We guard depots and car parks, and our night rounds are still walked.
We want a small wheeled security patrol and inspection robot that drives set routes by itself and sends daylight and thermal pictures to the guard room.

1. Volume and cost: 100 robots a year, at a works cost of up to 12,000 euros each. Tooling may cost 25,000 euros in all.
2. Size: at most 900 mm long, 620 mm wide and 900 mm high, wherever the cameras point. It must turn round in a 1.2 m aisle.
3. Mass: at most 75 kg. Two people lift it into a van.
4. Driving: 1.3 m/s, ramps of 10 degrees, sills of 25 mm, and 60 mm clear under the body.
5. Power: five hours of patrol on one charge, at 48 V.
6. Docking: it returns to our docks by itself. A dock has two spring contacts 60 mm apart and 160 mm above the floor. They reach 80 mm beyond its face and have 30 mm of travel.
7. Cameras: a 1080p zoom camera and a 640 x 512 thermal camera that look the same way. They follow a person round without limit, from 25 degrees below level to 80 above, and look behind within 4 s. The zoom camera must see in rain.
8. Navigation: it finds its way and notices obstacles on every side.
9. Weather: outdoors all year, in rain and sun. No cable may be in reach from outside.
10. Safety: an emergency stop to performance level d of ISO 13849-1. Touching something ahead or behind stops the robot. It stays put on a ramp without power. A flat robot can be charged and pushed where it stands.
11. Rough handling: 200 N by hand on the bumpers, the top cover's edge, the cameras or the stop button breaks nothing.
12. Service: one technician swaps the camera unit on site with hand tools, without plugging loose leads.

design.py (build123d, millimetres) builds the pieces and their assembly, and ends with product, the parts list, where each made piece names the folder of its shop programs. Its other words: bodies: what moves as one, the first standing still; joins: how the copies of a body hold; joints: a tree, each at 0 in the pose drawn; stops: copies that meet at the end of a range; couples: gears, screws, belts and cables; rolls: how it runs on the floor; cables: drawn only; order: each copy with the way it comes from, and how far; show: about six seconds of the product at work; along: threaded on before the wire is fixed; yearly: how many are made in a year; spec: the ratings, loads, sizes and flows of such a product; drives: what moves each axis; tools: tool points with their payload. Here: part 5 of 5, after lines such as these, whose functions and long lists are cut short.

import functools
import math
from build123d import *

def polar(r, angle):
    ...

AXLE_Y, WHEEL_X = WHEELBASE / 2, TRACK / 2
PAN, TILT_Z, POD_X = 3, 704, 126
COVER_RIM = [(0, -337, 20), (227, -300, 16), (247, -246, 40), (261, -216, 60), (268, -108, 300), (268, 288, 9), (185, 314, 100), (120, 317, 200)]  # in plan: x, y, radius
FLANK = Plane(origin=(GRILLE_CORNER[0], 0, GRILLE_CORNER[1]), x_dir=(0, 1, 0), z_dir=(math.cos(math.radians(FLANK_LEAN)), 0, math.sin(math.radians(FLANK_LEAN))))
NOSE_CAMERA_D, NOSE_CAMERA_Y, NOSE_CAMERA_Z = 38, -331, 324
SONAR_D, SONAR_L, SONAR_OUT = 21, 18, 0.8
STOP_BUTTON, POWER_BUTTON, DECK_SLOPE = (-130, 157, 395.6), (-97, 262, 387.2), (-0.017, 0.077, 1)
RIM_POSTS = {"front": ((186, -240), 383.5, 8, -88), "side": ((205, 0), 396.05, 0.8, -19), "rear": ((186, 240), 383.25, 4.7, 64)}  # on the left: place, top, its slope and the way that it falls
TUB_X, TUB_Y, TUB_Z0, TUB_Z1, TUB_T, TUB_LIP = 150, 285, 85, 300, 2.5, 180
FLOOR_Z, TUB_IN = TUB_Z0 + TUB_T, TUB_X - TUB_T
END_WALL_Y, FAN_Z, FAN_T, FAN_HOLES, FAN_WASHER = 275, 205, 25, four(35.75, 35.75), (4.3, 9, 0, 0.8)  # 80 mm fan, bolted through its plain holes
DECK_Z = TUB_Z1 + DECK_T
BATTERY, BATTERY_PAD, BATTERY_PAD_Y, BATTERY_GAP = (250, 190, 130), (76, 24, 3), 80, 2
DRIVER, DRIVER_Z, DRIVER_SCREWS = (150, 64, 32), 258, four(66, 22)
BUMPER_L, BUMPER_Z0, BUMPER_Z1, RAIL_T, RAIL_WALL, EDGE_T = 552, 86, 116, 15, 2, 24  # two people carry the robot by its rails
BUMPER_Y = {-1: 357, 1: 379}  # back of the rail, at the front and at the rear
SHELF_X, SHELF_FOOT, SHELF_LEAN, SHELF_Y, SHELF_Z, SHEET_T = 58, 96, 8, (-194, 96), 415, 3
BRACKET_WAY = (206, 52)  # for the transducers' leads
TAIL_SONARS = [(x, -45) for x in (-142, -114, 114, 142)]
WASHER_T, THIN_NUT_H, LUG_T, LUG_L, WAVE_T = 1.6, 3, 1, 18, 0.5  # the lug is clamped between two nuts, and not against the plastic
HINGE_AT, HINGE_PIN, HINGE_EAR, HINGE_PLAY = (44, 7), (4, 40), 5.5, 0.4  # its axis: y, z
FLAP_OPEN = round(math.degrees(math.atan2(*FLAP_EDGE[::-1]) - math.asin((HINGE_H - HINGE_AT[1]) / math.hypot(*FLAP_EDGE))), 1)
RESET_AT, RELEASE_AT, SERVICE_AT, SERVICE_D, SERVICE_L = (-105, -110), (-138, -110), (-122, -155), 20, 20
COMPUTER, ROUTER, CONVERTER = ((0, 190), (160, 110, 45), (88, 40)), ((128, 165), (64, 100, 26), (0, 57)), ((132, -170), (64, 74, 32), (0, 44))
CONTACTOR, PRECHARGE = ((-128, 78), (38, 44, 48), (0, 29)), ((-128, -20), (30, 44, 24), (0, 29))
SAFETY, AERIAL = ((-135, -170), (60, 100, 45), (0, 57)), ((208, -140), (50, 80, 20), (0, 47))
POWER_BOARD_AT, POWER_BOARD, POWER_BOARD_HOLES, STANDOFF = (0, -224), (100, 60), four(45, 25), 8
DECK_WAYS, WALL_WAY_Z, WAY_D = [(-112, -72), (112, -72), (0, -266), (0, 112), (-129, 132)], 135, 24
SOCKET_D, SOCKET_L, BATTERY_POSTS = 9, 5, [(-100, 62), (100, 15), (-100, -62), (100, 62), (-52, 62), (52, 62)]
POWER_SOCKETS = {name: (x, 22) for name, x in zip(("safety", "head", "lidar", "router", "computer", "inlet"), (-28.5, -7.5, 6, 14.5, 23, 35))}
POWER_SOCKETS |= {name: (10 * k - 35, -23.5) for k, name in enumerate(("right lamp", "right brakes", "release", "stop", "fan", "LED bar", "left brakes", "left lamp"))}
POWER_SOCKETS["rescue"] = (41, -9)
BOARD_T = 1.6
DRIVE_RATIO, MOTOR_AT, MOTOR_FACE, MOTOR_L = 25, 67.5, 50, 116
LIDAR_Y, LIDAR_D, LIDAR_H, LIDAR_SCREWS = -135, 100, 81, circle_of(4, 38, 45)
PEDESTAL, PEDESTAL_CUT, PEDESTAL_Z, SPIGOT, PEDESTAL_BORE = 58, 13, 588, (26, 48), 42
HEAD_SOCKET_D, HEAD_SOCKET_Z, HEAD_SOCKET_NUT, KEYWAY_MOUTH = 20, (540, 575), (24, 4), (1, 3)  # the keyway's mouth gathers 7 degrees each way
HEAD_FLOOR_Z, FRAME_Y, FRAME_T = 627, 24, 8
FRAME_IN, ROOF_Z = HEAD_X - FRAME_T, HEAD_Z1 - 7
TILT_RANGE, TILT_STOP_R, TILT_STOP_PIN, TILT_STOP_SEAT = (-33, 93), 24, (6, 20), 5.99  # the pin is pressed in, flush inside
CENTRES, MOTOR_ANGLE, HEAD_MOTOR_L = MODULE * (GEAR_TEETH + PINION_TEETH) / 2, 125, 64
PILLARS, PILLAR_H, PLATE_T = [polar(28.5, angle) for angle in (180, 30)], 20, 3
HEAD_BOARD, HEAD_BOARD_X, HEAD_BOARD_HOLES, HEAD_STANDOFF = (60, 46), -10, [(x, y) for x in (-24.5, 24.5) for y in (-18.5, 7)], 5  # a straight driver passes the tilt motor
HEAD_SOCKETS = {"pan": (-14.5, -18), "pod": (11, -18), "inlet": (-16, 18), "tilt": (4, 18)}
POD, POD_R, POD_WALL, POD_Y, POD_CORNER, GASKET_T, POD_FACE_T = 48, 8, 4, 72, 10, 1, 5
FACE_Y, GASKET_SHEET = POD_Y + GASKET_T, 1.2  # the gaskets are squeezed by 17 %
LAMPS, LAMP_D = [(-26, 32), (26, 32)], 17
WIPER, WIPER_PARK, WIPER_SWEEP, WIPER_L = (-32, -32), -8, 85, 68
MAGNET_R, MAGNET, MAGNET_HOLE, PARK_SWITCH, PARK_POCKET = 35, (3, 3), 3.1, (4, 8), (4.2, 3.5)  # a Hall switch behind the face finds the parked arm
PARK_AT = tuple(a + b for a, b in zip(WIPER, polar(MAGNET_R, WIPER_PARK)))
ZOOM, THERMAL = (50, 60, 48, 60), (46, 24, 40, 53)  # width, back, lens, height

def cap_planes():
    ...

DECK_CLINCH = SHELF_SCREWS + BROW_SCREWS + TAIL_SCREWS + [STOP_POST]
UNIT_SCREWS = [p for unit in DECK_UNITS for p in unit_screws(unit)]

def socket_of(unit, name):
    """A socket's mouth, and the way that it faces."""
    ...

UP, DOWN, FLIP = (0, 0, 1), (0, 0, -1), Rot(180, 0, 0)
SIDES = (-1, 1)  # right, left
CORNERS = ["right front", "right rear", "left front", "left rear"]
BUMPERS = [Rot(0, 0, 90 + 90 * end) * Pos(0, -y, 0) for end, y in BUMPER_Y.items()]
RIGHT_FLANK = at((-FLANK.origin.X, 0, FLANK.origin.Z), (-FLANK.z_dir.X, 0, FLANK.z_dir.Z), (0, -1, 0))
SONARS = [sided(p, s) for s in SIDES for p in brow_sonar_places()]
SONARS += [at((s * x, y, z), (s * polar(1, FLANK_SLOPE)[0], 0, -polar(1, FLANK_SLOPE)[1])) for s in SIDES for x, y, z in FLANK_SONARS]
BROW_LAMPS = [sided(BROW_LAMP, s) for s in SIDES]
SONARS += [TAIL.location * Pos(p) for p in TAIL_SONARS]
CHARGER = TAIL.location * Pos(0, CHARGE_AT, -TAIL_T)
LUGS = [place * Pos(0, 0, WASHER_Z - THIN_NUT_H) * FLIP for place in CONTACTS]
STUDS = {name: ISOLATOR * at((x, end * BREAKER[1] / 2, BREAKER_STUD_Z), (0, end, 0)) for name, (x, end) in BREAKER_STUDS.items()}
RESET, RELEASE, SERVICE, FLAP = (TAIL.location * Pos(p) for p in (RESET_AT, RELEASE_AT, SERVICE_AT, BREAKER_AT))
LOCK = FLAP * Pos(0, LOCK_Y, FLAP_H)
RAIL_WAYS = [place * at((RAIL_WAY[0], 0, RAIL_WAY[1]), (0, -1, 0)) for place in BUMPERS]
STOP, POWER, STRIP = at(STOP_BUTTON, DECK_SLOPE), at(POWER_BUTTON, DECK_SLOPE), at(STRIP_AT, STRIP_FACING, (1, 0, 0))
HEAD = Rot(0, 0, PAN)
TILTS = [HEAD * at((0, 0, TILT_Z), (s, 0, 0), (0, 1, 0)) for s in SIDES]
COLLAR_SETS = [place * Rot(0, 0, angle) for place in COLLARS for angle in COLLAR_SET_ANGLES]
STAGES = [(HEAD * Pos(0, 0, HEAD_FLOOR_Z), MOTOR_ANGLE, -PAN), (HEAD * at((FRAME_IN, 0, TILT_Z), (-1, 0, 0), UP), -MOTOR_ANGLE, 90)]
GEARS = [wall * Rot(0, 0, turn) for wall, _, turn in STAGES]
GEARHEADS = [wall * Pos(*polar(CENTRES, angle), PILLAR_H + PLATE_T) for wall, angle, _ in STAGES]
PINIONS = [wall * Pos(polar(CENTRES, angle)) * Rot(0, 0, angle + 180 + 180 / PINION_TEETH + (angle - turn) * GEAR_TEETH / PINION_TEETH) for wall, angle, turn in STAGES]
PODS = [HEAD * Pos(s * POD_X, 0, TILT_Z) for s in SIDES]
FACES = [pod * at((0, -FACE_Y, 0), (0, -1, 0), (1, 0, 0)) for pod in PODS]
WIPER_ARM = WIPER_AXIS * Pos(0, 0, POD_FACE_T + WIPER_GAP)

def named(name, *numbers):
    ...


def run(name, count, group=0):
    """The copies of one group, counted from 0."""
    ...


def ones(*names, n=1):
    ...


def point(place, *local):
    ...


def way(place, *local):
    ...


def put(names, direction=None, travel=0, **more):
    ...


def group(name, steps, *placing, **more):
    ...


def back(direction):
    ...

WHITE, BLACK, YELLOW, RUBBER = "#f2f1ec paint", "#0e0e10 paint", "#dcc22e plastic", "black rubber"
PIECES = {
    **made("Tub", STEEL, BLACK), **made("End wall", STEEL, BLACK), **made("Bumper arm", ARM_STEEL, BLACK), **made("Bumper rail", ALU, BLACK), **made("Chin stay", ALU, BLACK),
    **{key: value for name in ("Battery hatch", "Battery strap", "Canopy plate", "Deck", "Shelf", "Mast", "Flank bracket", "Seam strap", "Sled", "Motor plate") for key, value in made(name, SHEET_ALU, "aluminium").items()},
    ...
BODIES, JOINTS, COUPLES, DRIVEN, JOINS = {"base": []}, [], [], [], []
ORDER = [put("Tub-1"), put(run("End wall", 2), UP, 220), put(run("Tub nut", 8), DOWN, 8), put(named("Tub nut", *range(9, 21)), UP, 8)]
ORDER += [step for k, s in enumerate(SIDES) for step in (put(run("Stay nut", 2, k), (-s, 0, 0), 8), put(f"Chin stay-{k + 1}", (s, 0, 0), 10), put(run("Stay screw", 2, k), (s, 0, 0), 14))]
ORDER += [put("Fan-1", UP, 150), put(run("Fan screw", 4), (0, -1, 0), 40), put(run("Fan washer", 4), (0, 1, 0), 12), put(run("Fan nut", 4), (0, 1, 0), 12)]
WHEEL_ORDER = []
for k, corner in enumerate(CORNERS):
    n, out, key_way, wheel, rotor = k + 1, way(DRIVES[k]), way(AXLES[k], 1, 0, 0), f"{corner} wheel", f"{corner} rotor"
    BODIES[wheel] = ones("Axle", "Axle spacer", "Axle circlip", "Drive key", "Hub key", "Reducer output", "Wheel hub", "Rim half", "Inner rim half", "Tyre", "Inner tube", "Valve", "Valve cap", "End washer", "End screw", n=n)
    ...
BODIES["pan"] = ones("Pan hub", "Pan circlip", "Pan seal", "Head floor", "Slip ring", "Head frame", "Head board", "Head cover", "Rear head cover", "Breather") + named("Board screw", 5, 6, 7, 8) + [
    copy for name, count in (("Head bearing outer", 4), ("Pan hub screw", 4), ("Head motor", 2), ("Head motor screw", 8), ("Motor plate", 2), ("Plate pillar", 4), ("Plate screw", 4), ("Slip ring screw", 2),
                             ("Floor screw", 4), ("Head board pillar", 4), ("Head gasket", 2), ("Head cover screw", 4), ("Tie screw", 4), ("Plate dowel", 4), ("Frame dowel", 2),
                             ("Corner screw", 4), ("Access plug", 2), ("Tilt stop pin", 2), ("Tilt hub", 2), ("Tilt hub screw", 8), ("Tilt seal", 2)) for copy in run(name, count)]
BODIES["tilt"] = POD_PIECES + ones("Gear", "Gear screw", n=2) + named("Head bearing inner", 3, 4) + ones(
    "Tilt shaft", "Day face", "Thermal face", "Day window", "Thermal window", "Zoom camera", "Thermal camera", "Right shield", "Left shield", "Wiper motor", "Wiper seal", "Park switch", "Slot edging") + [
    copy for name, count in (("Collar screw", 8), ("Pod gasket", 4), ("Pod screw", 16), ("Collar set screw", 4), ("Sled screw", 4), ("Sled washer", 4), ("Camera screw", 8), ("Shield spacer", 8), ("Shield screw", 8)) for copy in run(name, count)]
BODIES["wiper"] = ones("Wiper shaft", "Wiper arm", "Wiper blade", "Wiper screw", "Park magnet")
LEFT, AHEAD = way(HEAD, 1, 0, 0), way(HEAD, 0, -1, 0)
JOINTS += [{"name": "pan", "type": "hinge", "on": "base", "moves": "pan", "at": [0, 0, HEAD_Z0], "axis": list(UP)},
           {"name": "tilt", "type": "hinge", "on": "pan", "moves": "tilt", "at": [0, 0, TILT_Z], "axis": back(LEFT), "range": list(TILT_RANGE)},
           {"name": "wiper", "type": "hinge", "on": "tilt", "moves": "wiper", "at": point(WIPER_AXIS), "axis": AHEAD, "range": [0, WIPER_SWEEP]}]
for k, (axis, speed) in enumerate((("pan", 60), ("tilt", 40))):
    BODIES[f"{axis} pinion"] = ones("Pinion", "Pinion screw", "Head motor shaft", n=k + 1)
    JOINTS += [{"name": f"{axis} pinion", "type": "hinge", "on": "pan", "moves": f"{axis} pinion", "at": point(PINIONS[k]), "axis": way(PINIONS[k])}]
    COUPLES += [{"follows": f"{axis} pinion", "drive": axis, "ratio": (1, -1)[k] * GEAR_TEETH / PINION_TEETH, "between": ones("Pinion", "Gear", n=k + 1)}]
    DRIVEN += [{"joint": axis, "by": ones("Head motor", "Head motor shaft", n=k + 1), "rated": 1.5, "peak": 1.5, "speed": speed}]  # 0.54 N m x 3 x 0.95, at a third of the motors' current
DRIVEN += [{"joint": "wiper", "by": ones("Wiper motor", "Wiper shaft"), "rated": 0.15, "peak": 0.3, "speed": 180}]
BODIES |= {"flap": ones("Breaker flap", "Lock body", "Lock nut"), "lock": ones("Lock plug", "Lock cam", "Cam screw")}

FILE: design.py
JOINTS += [{"name": "flap", "type": "hinge", "on": "base", "moves": "flap", "at": point(FLAP, 0, *HINGE_AT), "axis": way(FLAP, -1, 0, 0), "range": [0, FLAP_OPEN], "after": {"lock": 90}, "holds_by": "hand"},
           {"name": "lock", "type": "hinge", "on": "flap", "moves": "lock", "at": point(LOCK), "axis": way(LOCK), "range": [0, 90], "holds_by": ones("Lock body", "Lock plug")}]
STOPS = [{"joint": "flap", "at": angle, "between": ones("Breaker flap", other)} for angle, other in ((0, "Tail"), (FLAP_OPEN, "Hinge block"))]
STOPS += [{"joint": "tilt", "at": angle, "between": ones("Pod collar", "Tilt stop pin", n=n)} for angle in TILT_RANGE for n in (1, 2)]

JOINS += [[wall, "Tub-1", "weld"] for wall in run("End wall", 2)]  # stitched MIG fillets
# The head's inner rings sit on j5 seats, a push fit, and are located by shoulders and circlips
JOINS += [[nut, sheet, "press"] for nuts, sheet in ((run("Tub nut", 20) + run("Stay nut", 4), "Tub-1"), (run("Hatch nut", 4), "Battery hatch-1"), (run("Deck nut", len(DECK_CLINCH)) + run("Unit nut", len(UNIT_SCREWS)), "Deck-1"),
                                                    (run("Mast nut", 4) + run("Neck nut", 4), "Shelf-1"), (run("Mast nut", 2, 2), "Mast-1"), (run("Mast nut", 2, 3), "Mast-2"),
                                                    (run("Seam nut", 2), "Seam strap-1"), (run("Seam nut", 2, 1), "Seam strap-2"), (run("Foot dowel", 2), "Pedestal-1"),
                                                    (run("Terminal insert", 2), "Terminal cover-1"), (run("Breaker boot", 2) + ["Small boot-1"], "Breaker-1"), (["Hinge pin-1"], "Hinge block-1"),
                                                    (run("Plate dowel", 2) + run("Frame dowel", 2), "Head floor-1"), (run("Plate dowel", 2, 1) + run("Tilt stop pin", 2), "Head frame-1"), (run("Head bearing outer", 2) + ["Pan seal-1"], "Pan hub-1"),
                                                    (["Head bearing outer-3", "Tilt seal-1"], "Tilt hub-1"), (["Head bearing outer-4", "Tilt seal-2"], "Tilt hub-2"),
                                                    (run("Head bearing inner", 2), "Spindle-1"), (run("Head bearing inner", 2, 1), "Tilt shaft-1")) for nut in nuts]
JOINS += [["Pan circlip-1", "Pan hub-1", "snap"], ["Spindle circlip-1", "Spindle-1", "snap"], *([clip, "Tilt shaft-1", "snap"] for clip in run("Tilt circlip", 2) + run("Pod circlip", 2))]
POST_NAMES = [copy for name in RIM_POSTS for copy in run(f"{name.title()} post", 2)]
JOINS += [[insert, boss, "press"] for insert, boss in zip(run("Post insert", 6) + run("Chin insert", 2), POST_NAMES + ones("Right chin", "Left chin"))]
# Brow, grille, chin and flanks are bonded on their laps and pins with methacrylate adhesive, into one shell without open seams. The tail unscrews.
BONDS = [("Right brow-1", "Left brow-1"), ("Right grille-1", "Left grille-1"), ("Right chin-1", "Left chin-1"), ("Nose camera-1", "Left brow-1"), ("Strip lens-1", "Cover-1"), ("LED bar-1", "Cover-1"),
         ("Tray-1", "Neck-1"), ("Lidar collar-1", "Neck-1"), ("Lidar cap-1", "Neck-1"), ("Canopy-1", "Rear panel-1"), ("Canopy-1", "Centre panel-1"), ("Centre panel-1", "Pedestal-1"), ("Rear panel-1", "Pedestal-1"),
         *((tape, other) for tape in run("Canopy tape", 2) for other in ("Canopy-1", "Canopy plate-1")), *((pad, "Battery strap-1") for pad in run("Battery pad", 2)),
         *((piece, "Cover-1") for piece in POST_NAMES + run("Hole cap", len(cap_planes()))), ("Park magnet-1", "Wiper arm-1"), ("Park switch-1", "Day face-1"), ("Slot edging-1", "Tilt shaft-1"),
         *((pin, f"{side} {part}-1") for k, part in enumerate(("brow", "grille", "chin")) for pin in run("Split pin", 2, k) for side in ("Right", "Left")),
         ("Blanking plug-1", "Centre panel-1"), ("Slip ring rotor-1", "Rotor dog-1"), ("Day window-1", "Day face-1"),
         ("Thermal window-1", "Thermal face-1"), ("Lamp-1", "Day face-1"), ("Lamp-2", "Day face-1"), ("Wiper blade-1", "Wiper arm-1"), *((sonar, "Tail-1") for sonar in run("Sonar", 4, 2))]
for k, side in enumerate(("Right", "Left")):
    flank, brow, grille, chin = ones(*(f"{side} {part}" for part in ("flank", "brow", "grille", "chin")))
    BONDS += [(flank, brow), (flank, grille), (flank, chin), (flank, f"Seam strap-{k + 1}"), (grille, chin), (f"Corner lens-{k + 1}", brow), (f"Corner lamp-{k + 1}", brow), (f"Flank tape-{k + 1}", flank), ones("Flank tape", "Flank bracket", n=k + 1), ones("Lead guard", "Flank bracket", n=k + 1), ones("Safety edge", "Bumper rail", n=k + 1)]
    BONDS += [(sonar, brow) for sonar in run("Sonar", 2, k)] + [(sonar, flank) for sonar in run("Sonar", 2, k + 2)]
JOINS += [[*pair, "glue"] for pair in BONDS]

ORDER += [put("Grommet-6", (0, -1, 0), 8), put("Grommet-7", (0, 1, 0), 8), put(run("Servo driver", 2), UP, 90),
          put(run("Driver screw", 4), (-1, 0, 0), 12), put(run("Driver screw", 4, 1), (1, 0, 0), 12)]
for k, end in enumerate(("front", "rear")):
    inward = way(BUMPERS[k], 0, 1, 0)
    ORDER += group(f"{end} bumper", [put(f"Bumper rail-{k + 1}"), put(f"Rail grommet-{k + 1}", inward, 8), put(run("Bumper arm", 2, k), inward, 10), put(run("Rail screw", 4, k), back(inward), 25),
                                     put(f"Safety edge-{k + 1}", back(inward), 10)], DOWN, 40)
ORDER += [put(run("Arm screw", 8), DOWN, 14)]
ORDER += group("deck", [put("Deck-1"), put(run("Deck nut", len(DECK_CLINCH)) + run("Unit nut", len(UNIT_SCREWS)), DOWN, 8), put(run("Grommet", 5), UP, 8), put(ones("Computer", "Router", "Converter", "Contactor", "Precharge unit", "Safety controller", "Antenna") + run("Board pillar", 4), UP, 20),
                        put(run("Unit screw", len(UNIT_SCREWS)), UP, 10), put("Power board-1", UP, 10), put(run("Board screw", 4), UP, 10), put("Stop post-1", UP, 12), put("Stop buffer-1", UP, 12)], UP, 30)
ORDER += [put(run("Deck screw", 4), UP, 14)]
ORDER += group("mast", [put("Shelf-1"), put(run("Mast nut", 4) + run("Neck nut", 4), DOWN, 8), put("Lidar-1", UP, 10), put(run("Lidar screw", 4), DOWN, 14), put(run("Mast", 2), UP, 10),
                        put(run("Mast nut", 4, 1), DOWN, 8), put(run("Mast screw", 4), UP, 14), put("Head socket-1", UP, 16), put("Socket nut-1", DOWN, 14)], UP, 30)
ORDER += [put(run("Shelf screw", 4), UP, 14)]


def pinned(part, k):
    """The two halves of a front panel, on their pins."""
    return [put(f"Left {part}-1"), put(run("Split pin", 2, k), (-1, 0, 0), 8), put(f"Right {part}-1", (-1, 0, 0), 10)]


OUTWARD, INWARD = way(CHARGER), back(way(CHARGER))
CHARGER_STEPS = [put("Charge block-1"), put(run("Charge contact", 2), OUTWARD, 26), *(put(run(name, 2), INWARD, 18) for name in ("Contact washer", "Contact jam nut", "Contact lug", "Lug washer", "Contact nut")),
                 *group("terminal cover", [put("Terminal cover-1"), put(run("Terminal insert", 2), OUTWARD, 12)], INWARD, 20)]
FLAP_STEPS = [put("Breaker flap-1"), put(ones("Lock body", "Lock plug"), OUTWARD, 22), put("Lock nut-1", INWARD, 20), put("Hinge block-1", INWARD, 16), put("Hinge pin-1", (-1, 0, 0), 45)]
TAIL_STEPS = [put("Tail-1"), *(put(f"Sonar-{k + 9}", OUTWARD, 22) for k in range(4)), *group("charge block", CHARGER_STEPS, INWARD, 14), put(run("Block screw", 2), OUTWARD, 20),
              *group("breaker", [put("Breaker-1"), *(put(boot, way(place), 10) for boot, place in zip(run("Breaker boot", 2) + ["Small boot-1"], STUDS.values()))], INWARD, 14),
              put(run("Breaker screw", 2), OUTWARD, 10), *group("flap", FLAP_STEPS, OUTWARD, 14), put(run("Hinge screw", 2), INWARD, 10), put("Lock cam-1", INWARD, 6), put("Cam screw-1", INWARD, 10),
              put(ones("Reset button", "Release button", "Service socket"), OUTWARD, 28), put(run("Button nut", 2) + ["Socket nut-2"], INWARD, 26)]
ORDER += group("lower shell", [
    *pinned("brow", 0), put("Nose camera-1", (0, -1, 0), 50), put(run("Corner lens", 2), UP, 35),
    *(put(f"Corner lamp-{k + 1}", way(place), 30) for k, place in enumerate(BROW_LAMPS)),
    *group("grille", pinned("grille", 1), DOWN, 20), *group("chin", pinned("chin", 2) + [put(run("Chin insert", 2), DOWN, 12)], DOWN, 10),
    put("Left flank-1", way(FLANK.location), 100), put("Right flank-1", way(RIGHT_FLANK), 100),
    *(step for k in (0, 1) for step in group(f"seam {k + 1}", [put(f"Seam strap-{k + 1}"), put(run("Seam nut", 2, k), INWARD, 6)], INWARD, 10)),
    *group("tail", TAIL_STEPS, OUTWARD, 70), put(run("Seam screw", 4), OUTWARD, 12),
    put("Flank tape-1", (1, 0, 0), 10), put("Flank tape-2", (-1, 0, 0), 10), put("Flank bracket-1", (1, 0, 0), 20), put("Flank bracket-2", (-1, 0, 0), 20), put(named("Grommet", 8, 9), UP, 8),
    *(put(f"Sonar-{k + 1}", way(place), 22) for k, place in enumerate(SONARS[:8])), put(run("Lead guard", 2), DOWN, 30)], UP, 480)
ORDER += [put(run("Shell screw", 6) + run("Tail screw", 2), UP, 15), put(named("Stay screw", 5, 6), DOWN, 14), *WHEEL_ORDER, put(run("Cover pad", 4), UP, 10), put("Lidar seal-1", UP, 90)]
ORDER += group("top cover", [put("Cover-1"), put(POST_NAMES, DOWN, 80), put(run("Post insert", 6), DOWN, 12), *(put(f"Hole cap-{k + 1}", way(plane.location), 8) for k, plane in enumerate(cap_planes())),
                             put("Strip lens-1", way(STRIP), 5), put("LED bar-1", back(way(STRIP)), 8), put(ones("Stop switch", "Stop button", "Power button"), way(STOP), 50),
                             put(ones("Stop washer", "Power washer"), back(way(STOP)), 45), put(ones("Stop nut", "Power nut"), back(way(STOP)), 45)], UP, 280)
# A long driver reaches the posts' screws from below, between the tub and the tyres.
ORDER += [put(run("Post screw", 6), DOWN, 14)]
ORDER += [put("Neck-1", UP, 160), put(run("Neck sleeve", 4), UP, 110), put(run("Neck washer", 4), UP, 100), put(run("Neck screw", 4), UP, 110), put("Lidar collar-1", UP, 100), put("Lidar cap-1", UP, 25), put("Tray-1", UP, 65)]
ORDER += group("canopy", [put("Canopy-1"), put("Centre panel-1", UP, 50), put("Rear panel-1", UP, 10), put("Blanking plug-1", UP, 20), put("Pedestal-1", UP, 15), put(run("Foot dowel", 2), UP, 14),
                          put(run("Canopy tape", 2), DOWN, 45), put("Canopy plate-1", DOWN, 45)], UP, 65)
ORDER += [put(run("Pedestal screw", 4), UP, 45), put("Foot seal-1", UP, 22)]
HEAD_ORDER = [put("Spindle-1")]
HEAD_ORDER += group("pan bearing", [put("Pan hub-1"), put(ones("Head bearing outer", "Head bearing inner", n=2), DOWN, 30), put("Pan spacer-1", DOWN, 25), put(ones("Head bearing outer", "Head bearing inner"), DOWN, 16),
                               put("Pan circlip-1", DOWN, 10), put("Pan seal-1", DOWN, 8), put("Head floor-1", UP, 12), put(run("Pan hub screw", 4), UP, 14),
                               put(run("Plate dowel", 2) + run("Frame dowel", 2), UP, 10)], UP, 50)


def gear_stage(k):
    """A motor with its plate and pinion, built aside."""
    n, along = k + 1, way(GEARHEADS[k])
    return [put(f"Motor plate-{n}"), put(ones("Head motor", "Head motor shaft", n=n), along, 25), put(run("Head motor screw", 4, k), back(along), 12),
            put(f"Pinion-{n}", back(along), 18), put(f"Pinion screw-{n}", way(PINIONS[k], 1, 0, 0), 8)]


HEAD_ORDER += [put("Gear-1", UP, 22), put("Gear screw-1", way(GEARS[0], 1, 0, 0), 10), put("Spindle circlip-1", UP, 8), put(run("Plate pillar", 2), UP, 8)]
HEAD_ORDER += [*group("pan drive", gear_stage(0), UP, 25), put(run("Plate screw", 2), UP, 12)]
# The rotor's leads go down the spindle with bare crimp contacts, which latch in the head's plug and can be pushed out again.
HEAD_ORDER += [*group("slip ring", [put(ones("Slip ring", "Slip ring rotor")), put("Rotor dog-1", DOWN, 14)], UP, 16), put(run("Slip ring screw", 2), UP, 8)]
# The head board goes in before the tilt shaft. The shaft is pressed into its left bearing aside, and then, with that bearing's hub, into the right one;
# both times a sleeve backs the inner ring from outside, where the seal goes later.
SHAFT_STEPS = [put("Tilt hub-2"), put(ones("Head bearing outer", "Head bearing inner", n=4), LEFT, 18), put("Tilt shaft-1", back(LEFT), 45), put("Tilt circlip-2", LEFT, 34)]
HEAD_ORDER += group("head frame", [
    put("Head frame-1"), put("Tilt stop pin-1", back(LEFT), 12), put("Tilt stop pin-2", LEFT, 12), put(run("Plate pillar", 2, 1), back(LEFT), 8),
    put("Gear-2", back(AHEAD), 60), *group("tilt drive", gear_stage(1), way(STAGES[1][0], *polar(1, -MOTOR_ANGLE), 0), 90), put(run("Plate dowel", 2, 1), LEFT, 36), put(run("Plate screw", 2, 1), back(LEFT), 14),
    put(run("Access plug", 2), back(LEFT), 10),
    put("Tilt hub-1", back(LEFT), 8), put(run("Tilt hub screw", 4), back(LEFT), 14), put(ones("Head bearing outer", "Head bearing inner", n=3), back(LEFT), 18),
    put(run("Head board pillar", 4), DOWN, 8), put("Head board-1", path=[[0, 0, -1.5], [-55 * v for v in AHEAD]]),
    put(run("Board screw", 4, 1), DOWN, 110), *group("tilt shaft", SHAFT_STEPS, LEFT, 170), put(run("Tilt hub screw", 4, 1), LEFT, 14), put("Gear screw-2", back(AHEAD), 10), put("Slot edging-1", back(AHEAD), 12),
    put("Tilt circlip-1", back(LEFT), 34), put("Tilt seal-1", back(LEFT), 34), put("Tilt seal-2", LEFT, 34)], UP, 90)
HEAD_ORDER += [put(run("Floor screw", 4), DOWN, 40), put("Head gasket-1", AHEAD, 30), put("Head gasket-2", back(AHEAD), 30), put("Head cover-1", AHEAD, 30), put("Rear head cover-1", back(AHEAD), 30),
               put(run("Tie screw", 4), back(AHEAD), 85), put(run("Head cover screw", 2), AHEAD, 22), put(run("Head cover screw", 2, 1), back(AHEAD), 22), put(run("Corner screw", 4), DOWN, 40),
               put("Breather-1", back(AHEAD), 10)]
FACE_STEPS = [[put("Day face-1"), put(["Day window-1"] + run("Lamp", 2), AHEAD, 20), put(ones("Wiper seal", "Park switch") + run("Wiper screw seal", 2), back(AHEAD), 6),
               put(ones("Wiper motor", "Wiper shaft"), back(AHEAD), 20), put(run("Wiper motor screw", 2), AHEAD, 10),
               put("Wiper arm-1", AHEAD, 10), put("Park magnet-1", AHEAD, 8), put("Wiper screw-1", way(WIPER_ARM, 0, -1, 0), 8), put("Wiper blade-1", way(WIPER_ARM, 0, -1, 0), 20)],
              [put("Thermal face-1"), put("Thermal window-1", AHEAD, 8)]]
# The camera leads are threaded through the tilt shaft with bare crimp contacts, and get their keyed housings in the pods. Each pod goes on open;
# its camera is plugged at the rear end, while that still stands out of the tube.
for k, (pod, camera, shield) in enumerate((("day", "Zoom camera-1", "Right shield-1"), ("thermal", "Thermal camera-1", "Left shield-1"))):
    n, out = k + 1, way(TILTS[k])
    collar = group(f"{pod} collar", [put(f"Pod collar-{n}"), put(ones("Collar seal", "Pod seal", n=n), out, 12)], back(out), 14)
    HEAD_ORDER += group(f"{pod} pod", [put(f"Pod tube-{n}"), *collar, put(run("Collar screw", 4, k), back(out), 25)], out, 36)
    HEAD_ORDER += [put(f"Pod circlip-{n}", out, 6), *(put(f"Collar set screw-{j + 1}", way(COLLAR_SETS[j], 1, 0, 0), 28) for j in (2 * k, 2 * k + 1)),
                   put(f"Pod gasket-{n}", AHEAD, 5), put(f"Pod gasket-{n + 2}", back(AHEAD), 5), *group(f"{pod} face", FACE_STEPS[k], AHEAD, 45), put(run("Pod screw", 4, k), AHEAD, 14)]
    HEAD_ORDER += group(f"{pod} camera", [put(f"Sled-{n}"), put(camera, UP, 10), put(run("Camera screw", 4, k), DOWN, 14), put(f"Pod back-{n}", back(AHEAD), 8),
                                          put(run("Sled washer", 2, k), back(AHEAD), 6), put(run("Sled screw", 2, k), back(AHEAD), 16)], back(AHEAD), 150)
    HEAD_ORDER += [put(run("Pod screw", 4, k + 2), back(AHEAD), 14), put(run("Shield spacer", 2, 2 * k), UP, 6), put(run("Shield spacer", 2, 2 * k + 1), out, 6), put(shield, [out[0], out[1], 1], 30),
                   put(run("Shield screw", 2, 2 * k), UP, 14), put(run("Shield screw", 2, 2 * k + 1), out, 14)]
ORDER += group("head", HEAD_ORDER + [put("Spindle seal-1", DOWN, 10), put("Foot-1", DOWN, 40), put("Head plug-1", DOWN, 10), put(run("Spindle screw", 4), DOWN, 16)], UP, 30)
# With the head turned by 45 degrees, a straight driver reaches the foot's screws two at a time.
ORDER += [put(named(name, 1 + k, 3 + k), path=[[0, 0, 17], [0, 40 * s, 0]]) for name in ("Foot washer", "Foot screw") for k, s in enumerate(SIDES)]
# The battery goes in last, from below, with the robot on a stand and the breaker off. It is plugged while it lies under the tub.
ORDER += group("battery", [put("Battery hatch-1"), put(run("Hatch nut", 4), DOWN, 8), put("Battery-1", UP, 10),
                           *group("strap", [put("Battery strap-1"), put(run("Battery pad", 2), DOWN, 140)], UP, 140), put(run("Strap screw", 4), UP, 12)], DOWN, 150)
ORDER += [put(run("Hatch screw", 4), DOWN, 12)]


def cable(d, finish, *corners, body="base", frame=Location(), enters=0):
    """Straight runs from corner to corner, bent at four diameters where there is room. The last runs, from enters on, tilt with the pods."""
    points = [(frame * Pos(*p)).position for p in corners]
    ways = [(b - a).normalized() for a, b in zip(points, points[1:])]
    need = [0, *(math.tan(math.radians(u.get_angle(v)) / 2) for u, v in zip(ways, ways[1:])), 0]
    room = [((b - a).length - 1) / max(m + n, 1e-6) for a, b, m, n in zip(points, points[1:], need, need[1:])]
    through = [(0, points[0], ways[0])]
    for k in range(1, len(ways)):
        reach = need[k] * min(4 * d, room[k - 1], room[k])
        through += [(k, points[k] - ways[k - 1] * reach, ways[k - 1]), (k, points[k] + ways[k] * reach, ways[k])]
    through += [(len(ways), points[-1], ways[-1])]
    return {"d": d, "finish": finish, "through": [["tilt" if 0 < enters <= k else body, [round(v, 2) for v in p], [round(v, 3) for v in u]] for k, p, u in through]}


def port(unit, name, *runs):
    """A socket's mouth, and the corner that lies so far in front of it."""
    mouth, out = socket_of(unit, name)
    return [tuple(mouth + out * run) for run in (0, *runs)]


def to_port(unit, name, run):
    return port(unit, name, run)[::-1]


def plug(name, z):
    """A plug on the power board, and the corner above it at that height."""
    x, y, _ = Vector(POWER_BOARD_AT) + POWER_SOCKETS[name]
    return [(x, y, DECK_Z + STANDOFF + BOARD_T + 7), (x, y, z)]


def head_plug(name, z):
    x, y = HEAD_SOCKETS[name]
    return [(HEAD_BOARD_X + x, -y, ROOF_Z - HEAD_STANDOFF - BOARD_T - 6.5), (HEAD_BOARD_X + x, -y, z)]


def tail_of(place, depth, run, x=0):
    """Where a lead leaves the back of a fitting, and the corner behind it."""
    return [point(place, x, 0, -depth), point(place, x, 0, -depth - run)]


def stud(name, run):
    """A stud of the breaker, and the corner in front of it."""
    return [point(STUDS[name], 0, 0, SOCKET_L + more) for more in (0, run)]


def in_pod(side, *corners):
    """Corners in a pod, in the head's frame; their x runs inboard from the lens axis."""
    return [(side * (POD_X - x), y, TILT_Z + z) for x, y, z in corners]


# Supply rails
#   48 V, 17 A and 50 A at the peak: battery (60 A) - 50 A pole of the breaker on the tail - contactor - two dual servo drivers, on 6 mm2 leads.
#   48 V, 3.5 A: the breaker's 5 A pole - key switch - converter. The breaker is the isolator, and is reset under its locked flap.
#   The docking contacts and the service socket each feed a fused charge port of the battery, ahead of the breaker: a cable charger wakes a flat pack where it stands.
#   24 V, 1.2 A from outside, for the brakes alone: service socket - release key - 2.6 A fuse on the power board - third contact of the stop button.
#   The battery's leads are long enough to lower the hatch to the floor.
#   The precharge unit fills the drivers' 2 mF with 2.2 A at most for 0.3 s; only then does the contactor close.
#   24 V, 6.3 of 10 A: converter - power board, whose resettable fuses hold their loads at 60 C: computer 1.5 A on 2.6 A, router and lidar 0.8 A on 1.5 A,
#   head motors 1.6 A on 2.6 A, head cameras 0.5 A on 1.1 A, safety controller with coils and brakes 1.7 A on 2.6 A, fan and lamps 0.2 A on 0.5 A.
#   Head motors, head cameras and their return each have a 10 A way of head plug and slip ring; the head board fuses each motor with 1.1 A.
#   12 V, 0.9 A and 5 V, 0.1 A: head board, from the cameras' rail, for cameras, lamps and its own controller.
# Drives
#   Each wheel's servo takes 4.2 A, 12.5 A at its peak, from a 20 A channel of its side's driver. Its second cable carries the encoder.
#   Its 24 V brake takes 0.3 A from the power board, by a plug that fits no other socket. A two-way suppressor lets the coil swing to -33 V (the safe output
#   clamps only at -45 V), so that its current dies in 18 ms: from 0.15 m/s the robot stands within 7 of the edge's 12 mm.
#   The drivers and the safety controller hang on the computer's CAN bus.
#   Pan and tilt have their driver and encoder on the motor; the head board gives them 24 V, up to 0.7 A, and RS485.
#   The drivers are set to a third of the motors' current, so that a shove makes the motors slip before it harms the gearheads. Presets are approached from one side,
#   and the lip seals' drag keeps the head from rattling in its 0.3 degrees of play.
#   The head board's H-bridge runs the wiper with 0.2 A at most; every stroke ends on the park switch.
#   Lamps, wiper and thermal camera plug into the zoom camera's interface board.
# Stop
#   Two contacts of the stop button, and each edge with its end resistor, have an input of the safety controller, which sees a cut or crushed lead.
#   Any of them makes it switch off both torque channels of the wheel drivers, the brakes' supply, and the two relays in the head motors' rail.
#   The contactor opens 0.5 s later, so that the battery takes what the motors give back. Computer and cameras stay on, and report the cause.
#   The stop is latched until the reset button on the tail is pressed, and the contactor's and relays' break contacts and the brakes' voltage have been read back.
#   After a touch of an edge the guard may acknowledge by radio instead; while that edge is pressed, the drivers are inhibited in its direction.
#   The release on the tail is a key that springs back. Its first contact is only an input: the controller then takes the torque off and lifts the brakes by its safe output,
#   never with the stop button down, and it refuses a reset while that contact is closed. Its second contact, on a lead of its own, passes the outside 24 V
#   so that a dead robot can be pushed; the stop button cuts that too, and with nothing plugged in it carries no voltage.
#   The edges are the last guard: lidar and transducers slow the robot to 0.15 m/s within a metre of anything in its way.
# Sensors
#   Twelve transducers and the nose camera go to the computer. The antenna, under the plastic cover, and the lidar go to the router,
#   as do the head's cameras, through slip ring and head plug.
RED, BLUE, GREY, ORANGE = "#b3201f plastic", "#24508c plastic", "grey plastic", "#d9731a plastic"
DRIVER_FACE, DRIVER_END, BATTERY_TOP = TUB_IN - DRIVER[2], DRIVER[0] / 2 - 6, TUB_Z0 + BATTERY[2] + SOCKET_L
SLIP_RING_LOW, SLIP_RING_TOP = (HEAD_FLOOR_Z + PILLAR_H + PLATE_T + z for z in (-12, 18))
PLUS, MINUS, CONVERTER_MINUS, SERVICE_POST, *CHARGE_POSTS = [(x, y, BATTERY_TOP) for x, y in BATTERY_POSTS]
HEAD_LEADS = [(RUBBER, -2, 0), (GREY, 1, 1.8), (BLUE, 1, -1.8)]  # supply, RS485 and Ethernet in the spindle's bore
HEAD_SUPPLY, HEAD_BUS, HEAD_NET = [[(2 * x, 2 * y, z) for z in (385, HEAD_SOCKET_Z[0])] for _, x, y in HEAD_LEADS]
BRAKE_Y, BRAKE_Z = AXLE_Y - 40, 259
CABLES = [
    cable(5, RED, PLUS, (*PLUS[:2], 238), (0, 145, 238), (0, 145, WALL_WAY_Z + 6), (0, 300, WALL_WAY_Z + 6), (-70, 320, 112), *stud("battery", 27)[::-1]),
    cable(5, RED, *stud("drives", 26), (-170, 298, 246), (-168, 293, 320), (-156, 230, 320), (-154, 112, 338), (-154, 66, 376), *to_port(CONTACTOR, "battery", 20)),
    cable(5, RED, *port(CONTACTOR, "drivers", 19), (-126, 130, 375), (-130, 130, 266), (-130, DRIVER_END, 266)),
    cable(5, RUBBER, MINUS, (*MINUS[:2], 244), (20, -85, 244), (-70, -10, 244), (-DRIVER_FACE, -10, 244)),
    *(cable(2.5, RED, *port(CONTACTOR, name, 10), (x, 45, 364), *to_port(PRECHARGE, name, 20)) for name, x in (("before", -130), ("after", -152))),
    *(cable(d, finish, (-DRIVER_FACE, y, 270), (DRIVER_FACE, y, 270)) for d, finish, y in ((5, GREY, -28), (5, RUBBER, -14), (5, RED, 0), (4, GREY, 16))),
    cable(4, GREY, *port(COMPUTER, "CAN", 16), (3, 114, 268), (130, 108, 268), (130, DRIVER_END, 268)),
    *(cable(d, finish, (s * DRIVER_FACE, end * y, z), (s * MOTOR_AT, end * y, z), (s * MOTOR_AT, end * (AXLE_Y - reach), z))
      for s in SIDES for end in SIDES for d, finish, y, z, reach in ((6.5, ORANGE, 36, 255, 40), (5, GREY, 48, 282, 38))),
    *(cable(3, RUBBER, *plug(f"{side} brakes", 356), (s * 88, -205, 356), (s * 96, -110, 326), (s * 107, -69, 326), (s * 107, -69, BRAKE_Z), (s * (MOTOR_AT + 6), -115, BRAKE_Z), (s * (MOTOR_AT + 6), -BRAKE_Y, BRAKE_Z))
      for s, side in zip(SIDES, ("right", "left"))),
    *(cable(3, RUBBER, (s * (MOTOR_AT - 6), -BRAKE_Y, BRAKE_Z), (s * (MOTOR_AT - 6), BRAKE_Y, BRAKE_Z)) for s in SIDES),
    *(cable(4, finish, point(lug, LUG_L, 0, 2.5), point(lug, LUG_L + 27, 0, 2.5), (s * 8, 322, 112), (s * 5, 298, WALL_WAY_Z - 1), (s * 5, 125, WALL_WAY_Z), (s * 20, 112, 248), (*post[:2], 248), post)
      for s, finish, lug, post in zip(SIDES, (RED, RUBBER), LUGS[::-1], CHARGE_POSTS)),
    cable(3, RED, *stud("key", 24), (-90, 300, 250), (-90, 294, 318), *tail_of(POWER, 24, 30, 4)[::-1]),
    cable(3, RED, *tail_of(POWER, 24, 12, -4), (172, 262, 352), (172, -40, 352), *to_port(CONVERTER, "plus", 30)),
    cable(3, RUBBER, CONVERTER_MINUS, (*CONVERTER_MINUS[:2], 234), (0, -140, 234), (110, -90, 234), (114, -77, 292), (114, -77, 320), *to_port(CONVERTER, "minus", 25)),
    cable(5, RUBBER, *port(CONVERTER, "24 V", 24), (80, -226, 345), *plug("inlet", 345)[::-1]),
    cable(4, RUBBER, *plug("computer", 338), (24, 60, 338), *to_port(COMPUTER, "supply", 30)),
    cable(3.5, RUBBER, *plug("router", 347), (14, -26, 347), (106, -26, 347), *to_port(ROUTER, "supply", 40)),
    cable(4, RUBBER, *plug("lidar", 370), (-5, LIDAR_Y, 370), (-5, LIDAR_Y, SHELF_Z)),
    cable(5, BLUE, (6, LIDAR_Y, SHELF_Z), (6, LIDAR_Y, 385), (24, -30, 360), (118, -28, 360), *to_port(ROUTER, "lidar", 40)),
    cable(5, BLUE, *port(ROUTER, "computer", 55), *to_port(COMPUTER, "router", 25)),
    cable(4, RUBBER, *port(AERIAL, "router", 13), (165, -60, 320), (178, 90, 320), *to_port(ROUTER, "aerial", 14)),
    cable(3, RUBBER, *plug("head", 360), (-9, -60, 360), *HEAD_SUPPLY),
    cable(3, GREY, *port(COMPUTER, "head", 30), (2, 30, 360), *HEAD_BUS),
    cable(3, BLUE, *port(ROUTER, "head", 40), (148, -10, 346), (2, -10, 352), *HEAD_NET),
    *(cable(3, finish, (x, y, PEDESTAL_Z), (x, y, SLIP_RING_LOW)) for finish, x, y in HEAD_LEADS),
    cable(5, GREY, *port(SAFETY, "board", 18), (-80, -243, 348), *plug("safety", 348)[::-1]),
    cable(5, GREY, *port(SAFETY, "drivers", 40), (-113, -75, 282), (-113, -120, 282), (-130, -120, 252), (-130, -DRIVER_END, 252)),
    cable(3.5, GREY, *tail_of(STOP, 42, 26), (-166, 130, 330), (-168, -50, 345), *to_port(SAFETY, "stop", 30)),
    cable(3.5, GREY, *port(CONTACTOR, "coil", 14), (-90, -50, 352), *to_port(SAFETY, "contactor", 25)),
    cable(3, GREY, *port(PRECHARGE, "control", 14), (-148, -60, 345), *to_port(SAFETY, "precharge", 25)),
    cable(3, GREY, *tail_of(RESET, 24, 14), (94, 306, 240), (82, 294, 311), (50, 268, 311), (-110, 256, 311), (-176, 205, 313), (-176, -60, 317), *to_port(SAFETY, "reset", 25)),

    cable(3, GREY, *tail_of(RELEASE, 24, 14), (101, 306, 237), (89, 293, 311), (84, 250, 311), (84, 150, 311), (84, 120, 325), (48, 100, 325), (48, -120, 322), (29, -185, 333), (29, -230, 333), (-2, -228, 346),
          *plug("release", 346)[::-1]),
    cable(5, RUBBER, *tail_of(SERVICE, SERVICE_L, 20, 3), (0, 316, WALL_WAY_Z + 0.5), (0, 135, WALL_WAY_Z + 0.5), (40, 132, 240), (*SERVICE_POST[:2], 240), SERVICE_POST),
    cable(3, RUBBER, *tail_of(SERVICE, SERVICE_L, 20, -4), *(point(RELEASE, 0, -4.5, -z) for z in (40, 24))),
    cable(3, RUBBER, *tail_of(RELEASE, 24, 14, -4), (106, 306, 237), (94, 293, 311), (88, 250, 315), (88, 150, 315), (88, 120, 329), (52, 97, 329), (52, -120, 326), (36, -185, 330), (45, -208, 332), *plug("rescue", 334)[::-1]),
    cable(3, RUBBER, *tail_of(STOP, 42, 14, 4), (-60, 124, 336), (-36, 90, 336), (-38, -170, 336), (-18, -190, 354), *plug("stop", 354)[::-1]),
    cable(3, GREY, point(RAIL_WAYS[0], 0, 0, RAIL_T), point(RAIL_WAYS[0], 0, 0, -25), (0, -300, WALL_WAY_Z), (0, -235, WALL_WAY_Z), (-5, -235, 262), (-5, -268, 282), (-5, -268, 326), (-80, -262, 326), *to_port(SAFETY, "front edge", 30)),
    cable(3, GREY, point(RAIL_WAYS[1], 0, 0, RAIL_T), point(RAIL_WAYS[1], 0, 0, -45), (0, 318, 101), (0, 304, WALL_WAY_Z - 5), (-4, 106, WALL_WAY_Z - 5), (-4, 110, 326), (-20, 60, 330), (-30, -108, 349), (-85, -108, 349), (-94, -76, 340),
          *to_port(SAFETY, "rear edge", 36)),
    cable(3, RUBBER, (5, -266, FAN_Z + 40), (5, -268, 338), *plug("fan", 338)[::-1]),
    # the leads of the cover's fittings are long enough to be plugged while it is held 100 mm up
    cable(3, RUBBER, *tail_of(STRIP, 7, 16, 15), (85, -235, 362), (70, -205, 375), (20, -215, 345), *plug("LED bar", 340)[::-1]),
    *(cable(3, RUBBER, *tail_of(place, 0, -35), (s * 110, -256, 340), *plug(f"{side} lamp", 340)[::-1]) for s, side, place in zip(SIDES, ("right", "left"), BROW_LAMPS)),
    cable(3.5, GREY, (0, NOSE_CAMERA_Y + 34, NOSE_CAMERA_Z), (0, -282, NOSE_CAMERA_Z), (0, -276, 360), (42, -200, 366), (42, -60, 325), *to_port(COMPUTER, "nose camera", 40)),
]
for k, (s, n) in enumerate((s, n) for s in SIDES for n in (0, 1)):
    brow, flank, tail = (tail_of(SONARS[k + 4 * row], SONAR_L, run) for row, run in enumerate((7, 35 - 8 * n, 13)))
    lane = s * (54 + 10 * n)
    CABLES += [cable(2.5, GREY, *brow, (brow[1][0], -290, 313), (brow[1][0] - s * 14, -262, 313), (lane, -205, 313), *to_port(COMPUTER, f"brow {k}", 40)),
               cable(2.5, GREY, *flank, *((s * (BRACKET_WAY[0] - 4 + 8 * n), BRACKET_WAY[1], z) for z in (280 + 14 * n, 330)), *to_port(COMPUTER, f"flank {k}", 105 + 8 * n)),
               cable(2.5, GREY, *tail, (-TAIL_SONARS[k][0] / 2, 293, 290), *to_port(COMPUTER, f"tail {k}", 43))]

PAN_MOTOR, TILT_MOTOR = (point(HEAD.inverse() * place, 0, 0, HEAD_MOTOR_L - 8) for place in GEARHEADS)
IN_HEAD, IN_PODS = {"body": "pan", "frame": HEAD}, {"body": "tilt", "frame": HEAD}
PLUG_IN = 10  # the cameras' sockets lie so far from their backs
ZOOM_SIDE, CAMERA_PLUG_Y = ZOOM[0] / 2, ZOOM[1] - PLUG_IN
LINK = lambda width, rear, *_: [(width / 2 + 2, -2.7, 0), (34, -55, 0), (38, -50, 20), (39, rear - PLUG_IN, 14), (width / 2, rear - PLUG_IN, 12)]
CABLES += [
    cable(3, RUBBER, (-4, -3, SLIP_RING_TOP), (-4, -3, 680), (-38, -4, 684), (-38, -14, 703), *head_plug("inlet", 713)[::-1], **IN_HEAD),
    # the motors' leads are flat ribbons of four wires
    cable(1.5, GREY, (PAN_MOTOR[0] - 11, *PAN_MOTOR[1:]), (-41, *PAN_MOTOR[1:]), (-41, 17, 717.5), *head_plug("pan", 717.5)[::-1], **IN_HEAD),
    cable(1.5, GREY, (*TILT_MOTOR[:2], TILT_MOTOR[2] + 11), (*TILT_MOTOR[:2], 707), *head_plug("tilt", 709)[::-1], **IN_HEAD),
    # Both camera leads hang in a free loop behind the tilt shaft, which lets them follow its lined slot over the whole tilt. In the pods all leads have 50 mm of slack.
    cable(3, RUBBER, *head_plug("pod", 713), (30, 31, 711), (31, 39, 668), (10, 39, 668), (10, 37, TILT_Z + 1.8), (10, 1.5, TILT_Z + 1.8),
          *in_pod(-1, (ZOOM_SIDE + 2, 1.5, 1.8), (29, -35, 8), (33, -35, 32), (37, CAMERA_PLUG_Y, 24), (ZOOM_SIDE, CAMERA_PLUG_Y, 24)), enters=6, **IN_HEAD),
    cable(3, BLUE, (3, 3, SLIP_RING_TOP), (3, 3, 680), (1, 42, 678), (1, 38, TILT_Z - 1.8), (1, 1.5, TILT_Z - 1.8),
          *in_pod(-1, (ZOOM_SIDE + 2, 1.5, -1.8), (29, -35, -8), (33, -35, -30), (37, CAMERA_PLUG_Y, -22), (ZOOM_SIDE, CAMERA_PLUG_Y, -22)), enters=4, **IN_HEAD),
    cable(3, GREY, *in_pod(-1, *LINK(*ZOOM))[::-1], *in_pod(1, *LINK(*THERMAL)), **IN_PODS),
    *(cable(2, RUBBER, *in_pod(-1, (x, 10 - FACE_Y, z), (x, -48, z + 2), (lane, -34, 35), (lane, 5, -20), (lane, 35, plug_z), (lane, CAMERA_PLUG_Y, plug_z), (-ZOOM_SIDE, CAMERA_PLUG_Y, plug_z)), **IN_PODS)
      for (x, z), lane, plug_z in zip(LAMPS, (-37, -33), (22, 10))),
    cable(2.5, GREY, *in_pod(-1, (WIPER[0], 36 - FACE_Y, WIPER[1]), (WIPER[0], -25, WIPER[1]), (-41, -16, -20), (-41, 5, 20), (-41, 35, -14), (-41, CAMERA_PLUG_Y, -14), (-ZOOM_SIDE, CAMERA_PLUG_Y, -14)), **IN_PODS),
    cable(1.5, GREY, *in_pod(-1, (PARK_AT[0], PARK_SWITCH[1] - PARK_POCKET[1] - FACE_Y, PARK_AT[1]), (PARK_AT[0], -55, PARK_AT[1]), (-16, -42, -36), (-24, -42, WIPER[1])), **IN_PODS),
]

HAND, LIFT = 200, 330  # N: a push or a blow by hand; half the robot's weight
product = {
    "name": "Wheeled security patrol robot",
    "yearly": 100,
    "pieces": PIECES,
    "bodies": BODIES,
    "joins": JOINS,
    "joints": JOINTS,
    "stops": STOPS,
    "couples": COUPLES,
    "drives": DRIVEN,
    "rolls": {"along": [0, -1, 0], "wheels": [[f"{corner} wheel", f"Tyre-{k + 1}"] for k, corner in enumerate(CORNERS)]},
    "tools": [{"on": "Day face-1", "at": point(FACES[0]), "payload_kg": 0}],
    "cables": CABLES,
    "order": ORDER,
    "show": [
        {"move": {"roll": 400}, "seconds": 1.5},
        {"move": {"pan": 100, "tilt": -25}, "seconds": 1.5},
        {"move": {"pan": -80, "tilt": 60}, "seconds": 2},
        {"move": {"pan": 0, "tilt": 0, "wiper": WIPER_SWEEP}, "seconds": 1.2},
        {"move": {"roll": 0, "wiper": 0}, "seconds": 1.3},
    ],
    "spec": {"grams": 60000, "size": [554, 814, 762], "volts": 48, "run_hours": 5, "loads": [
        {"on": "Bumper rail-1", "newtons": HAND, "way": list(DOWN), "at": [BUMPER_L / 2, -BUMPER_Y[-1] - RAIL_T / 2, BUMPER_Z1]},
        {"on": "Bumper rail-1", "newtons": LIFT, "way": list(UP), "at": [0, -BUMPER_Y[-1] - RAIL_T / 2, BUMPER_Z0]},
        {"on": "Cover-1", "newtons": HAND, "way": list(UP), "at": [COVER_RIM[4][0], 0, 328]},
        {"on": "Pod tube-2", "newtons": HAND, "way": back(LEFT), "at": point(PODS[1], POD, 0, 0)},
        {"on": "Stop switch-1", "newtons": HAND, "way": list(DOWN), "at": list(STOP_BUTTON)},
    ]},
}
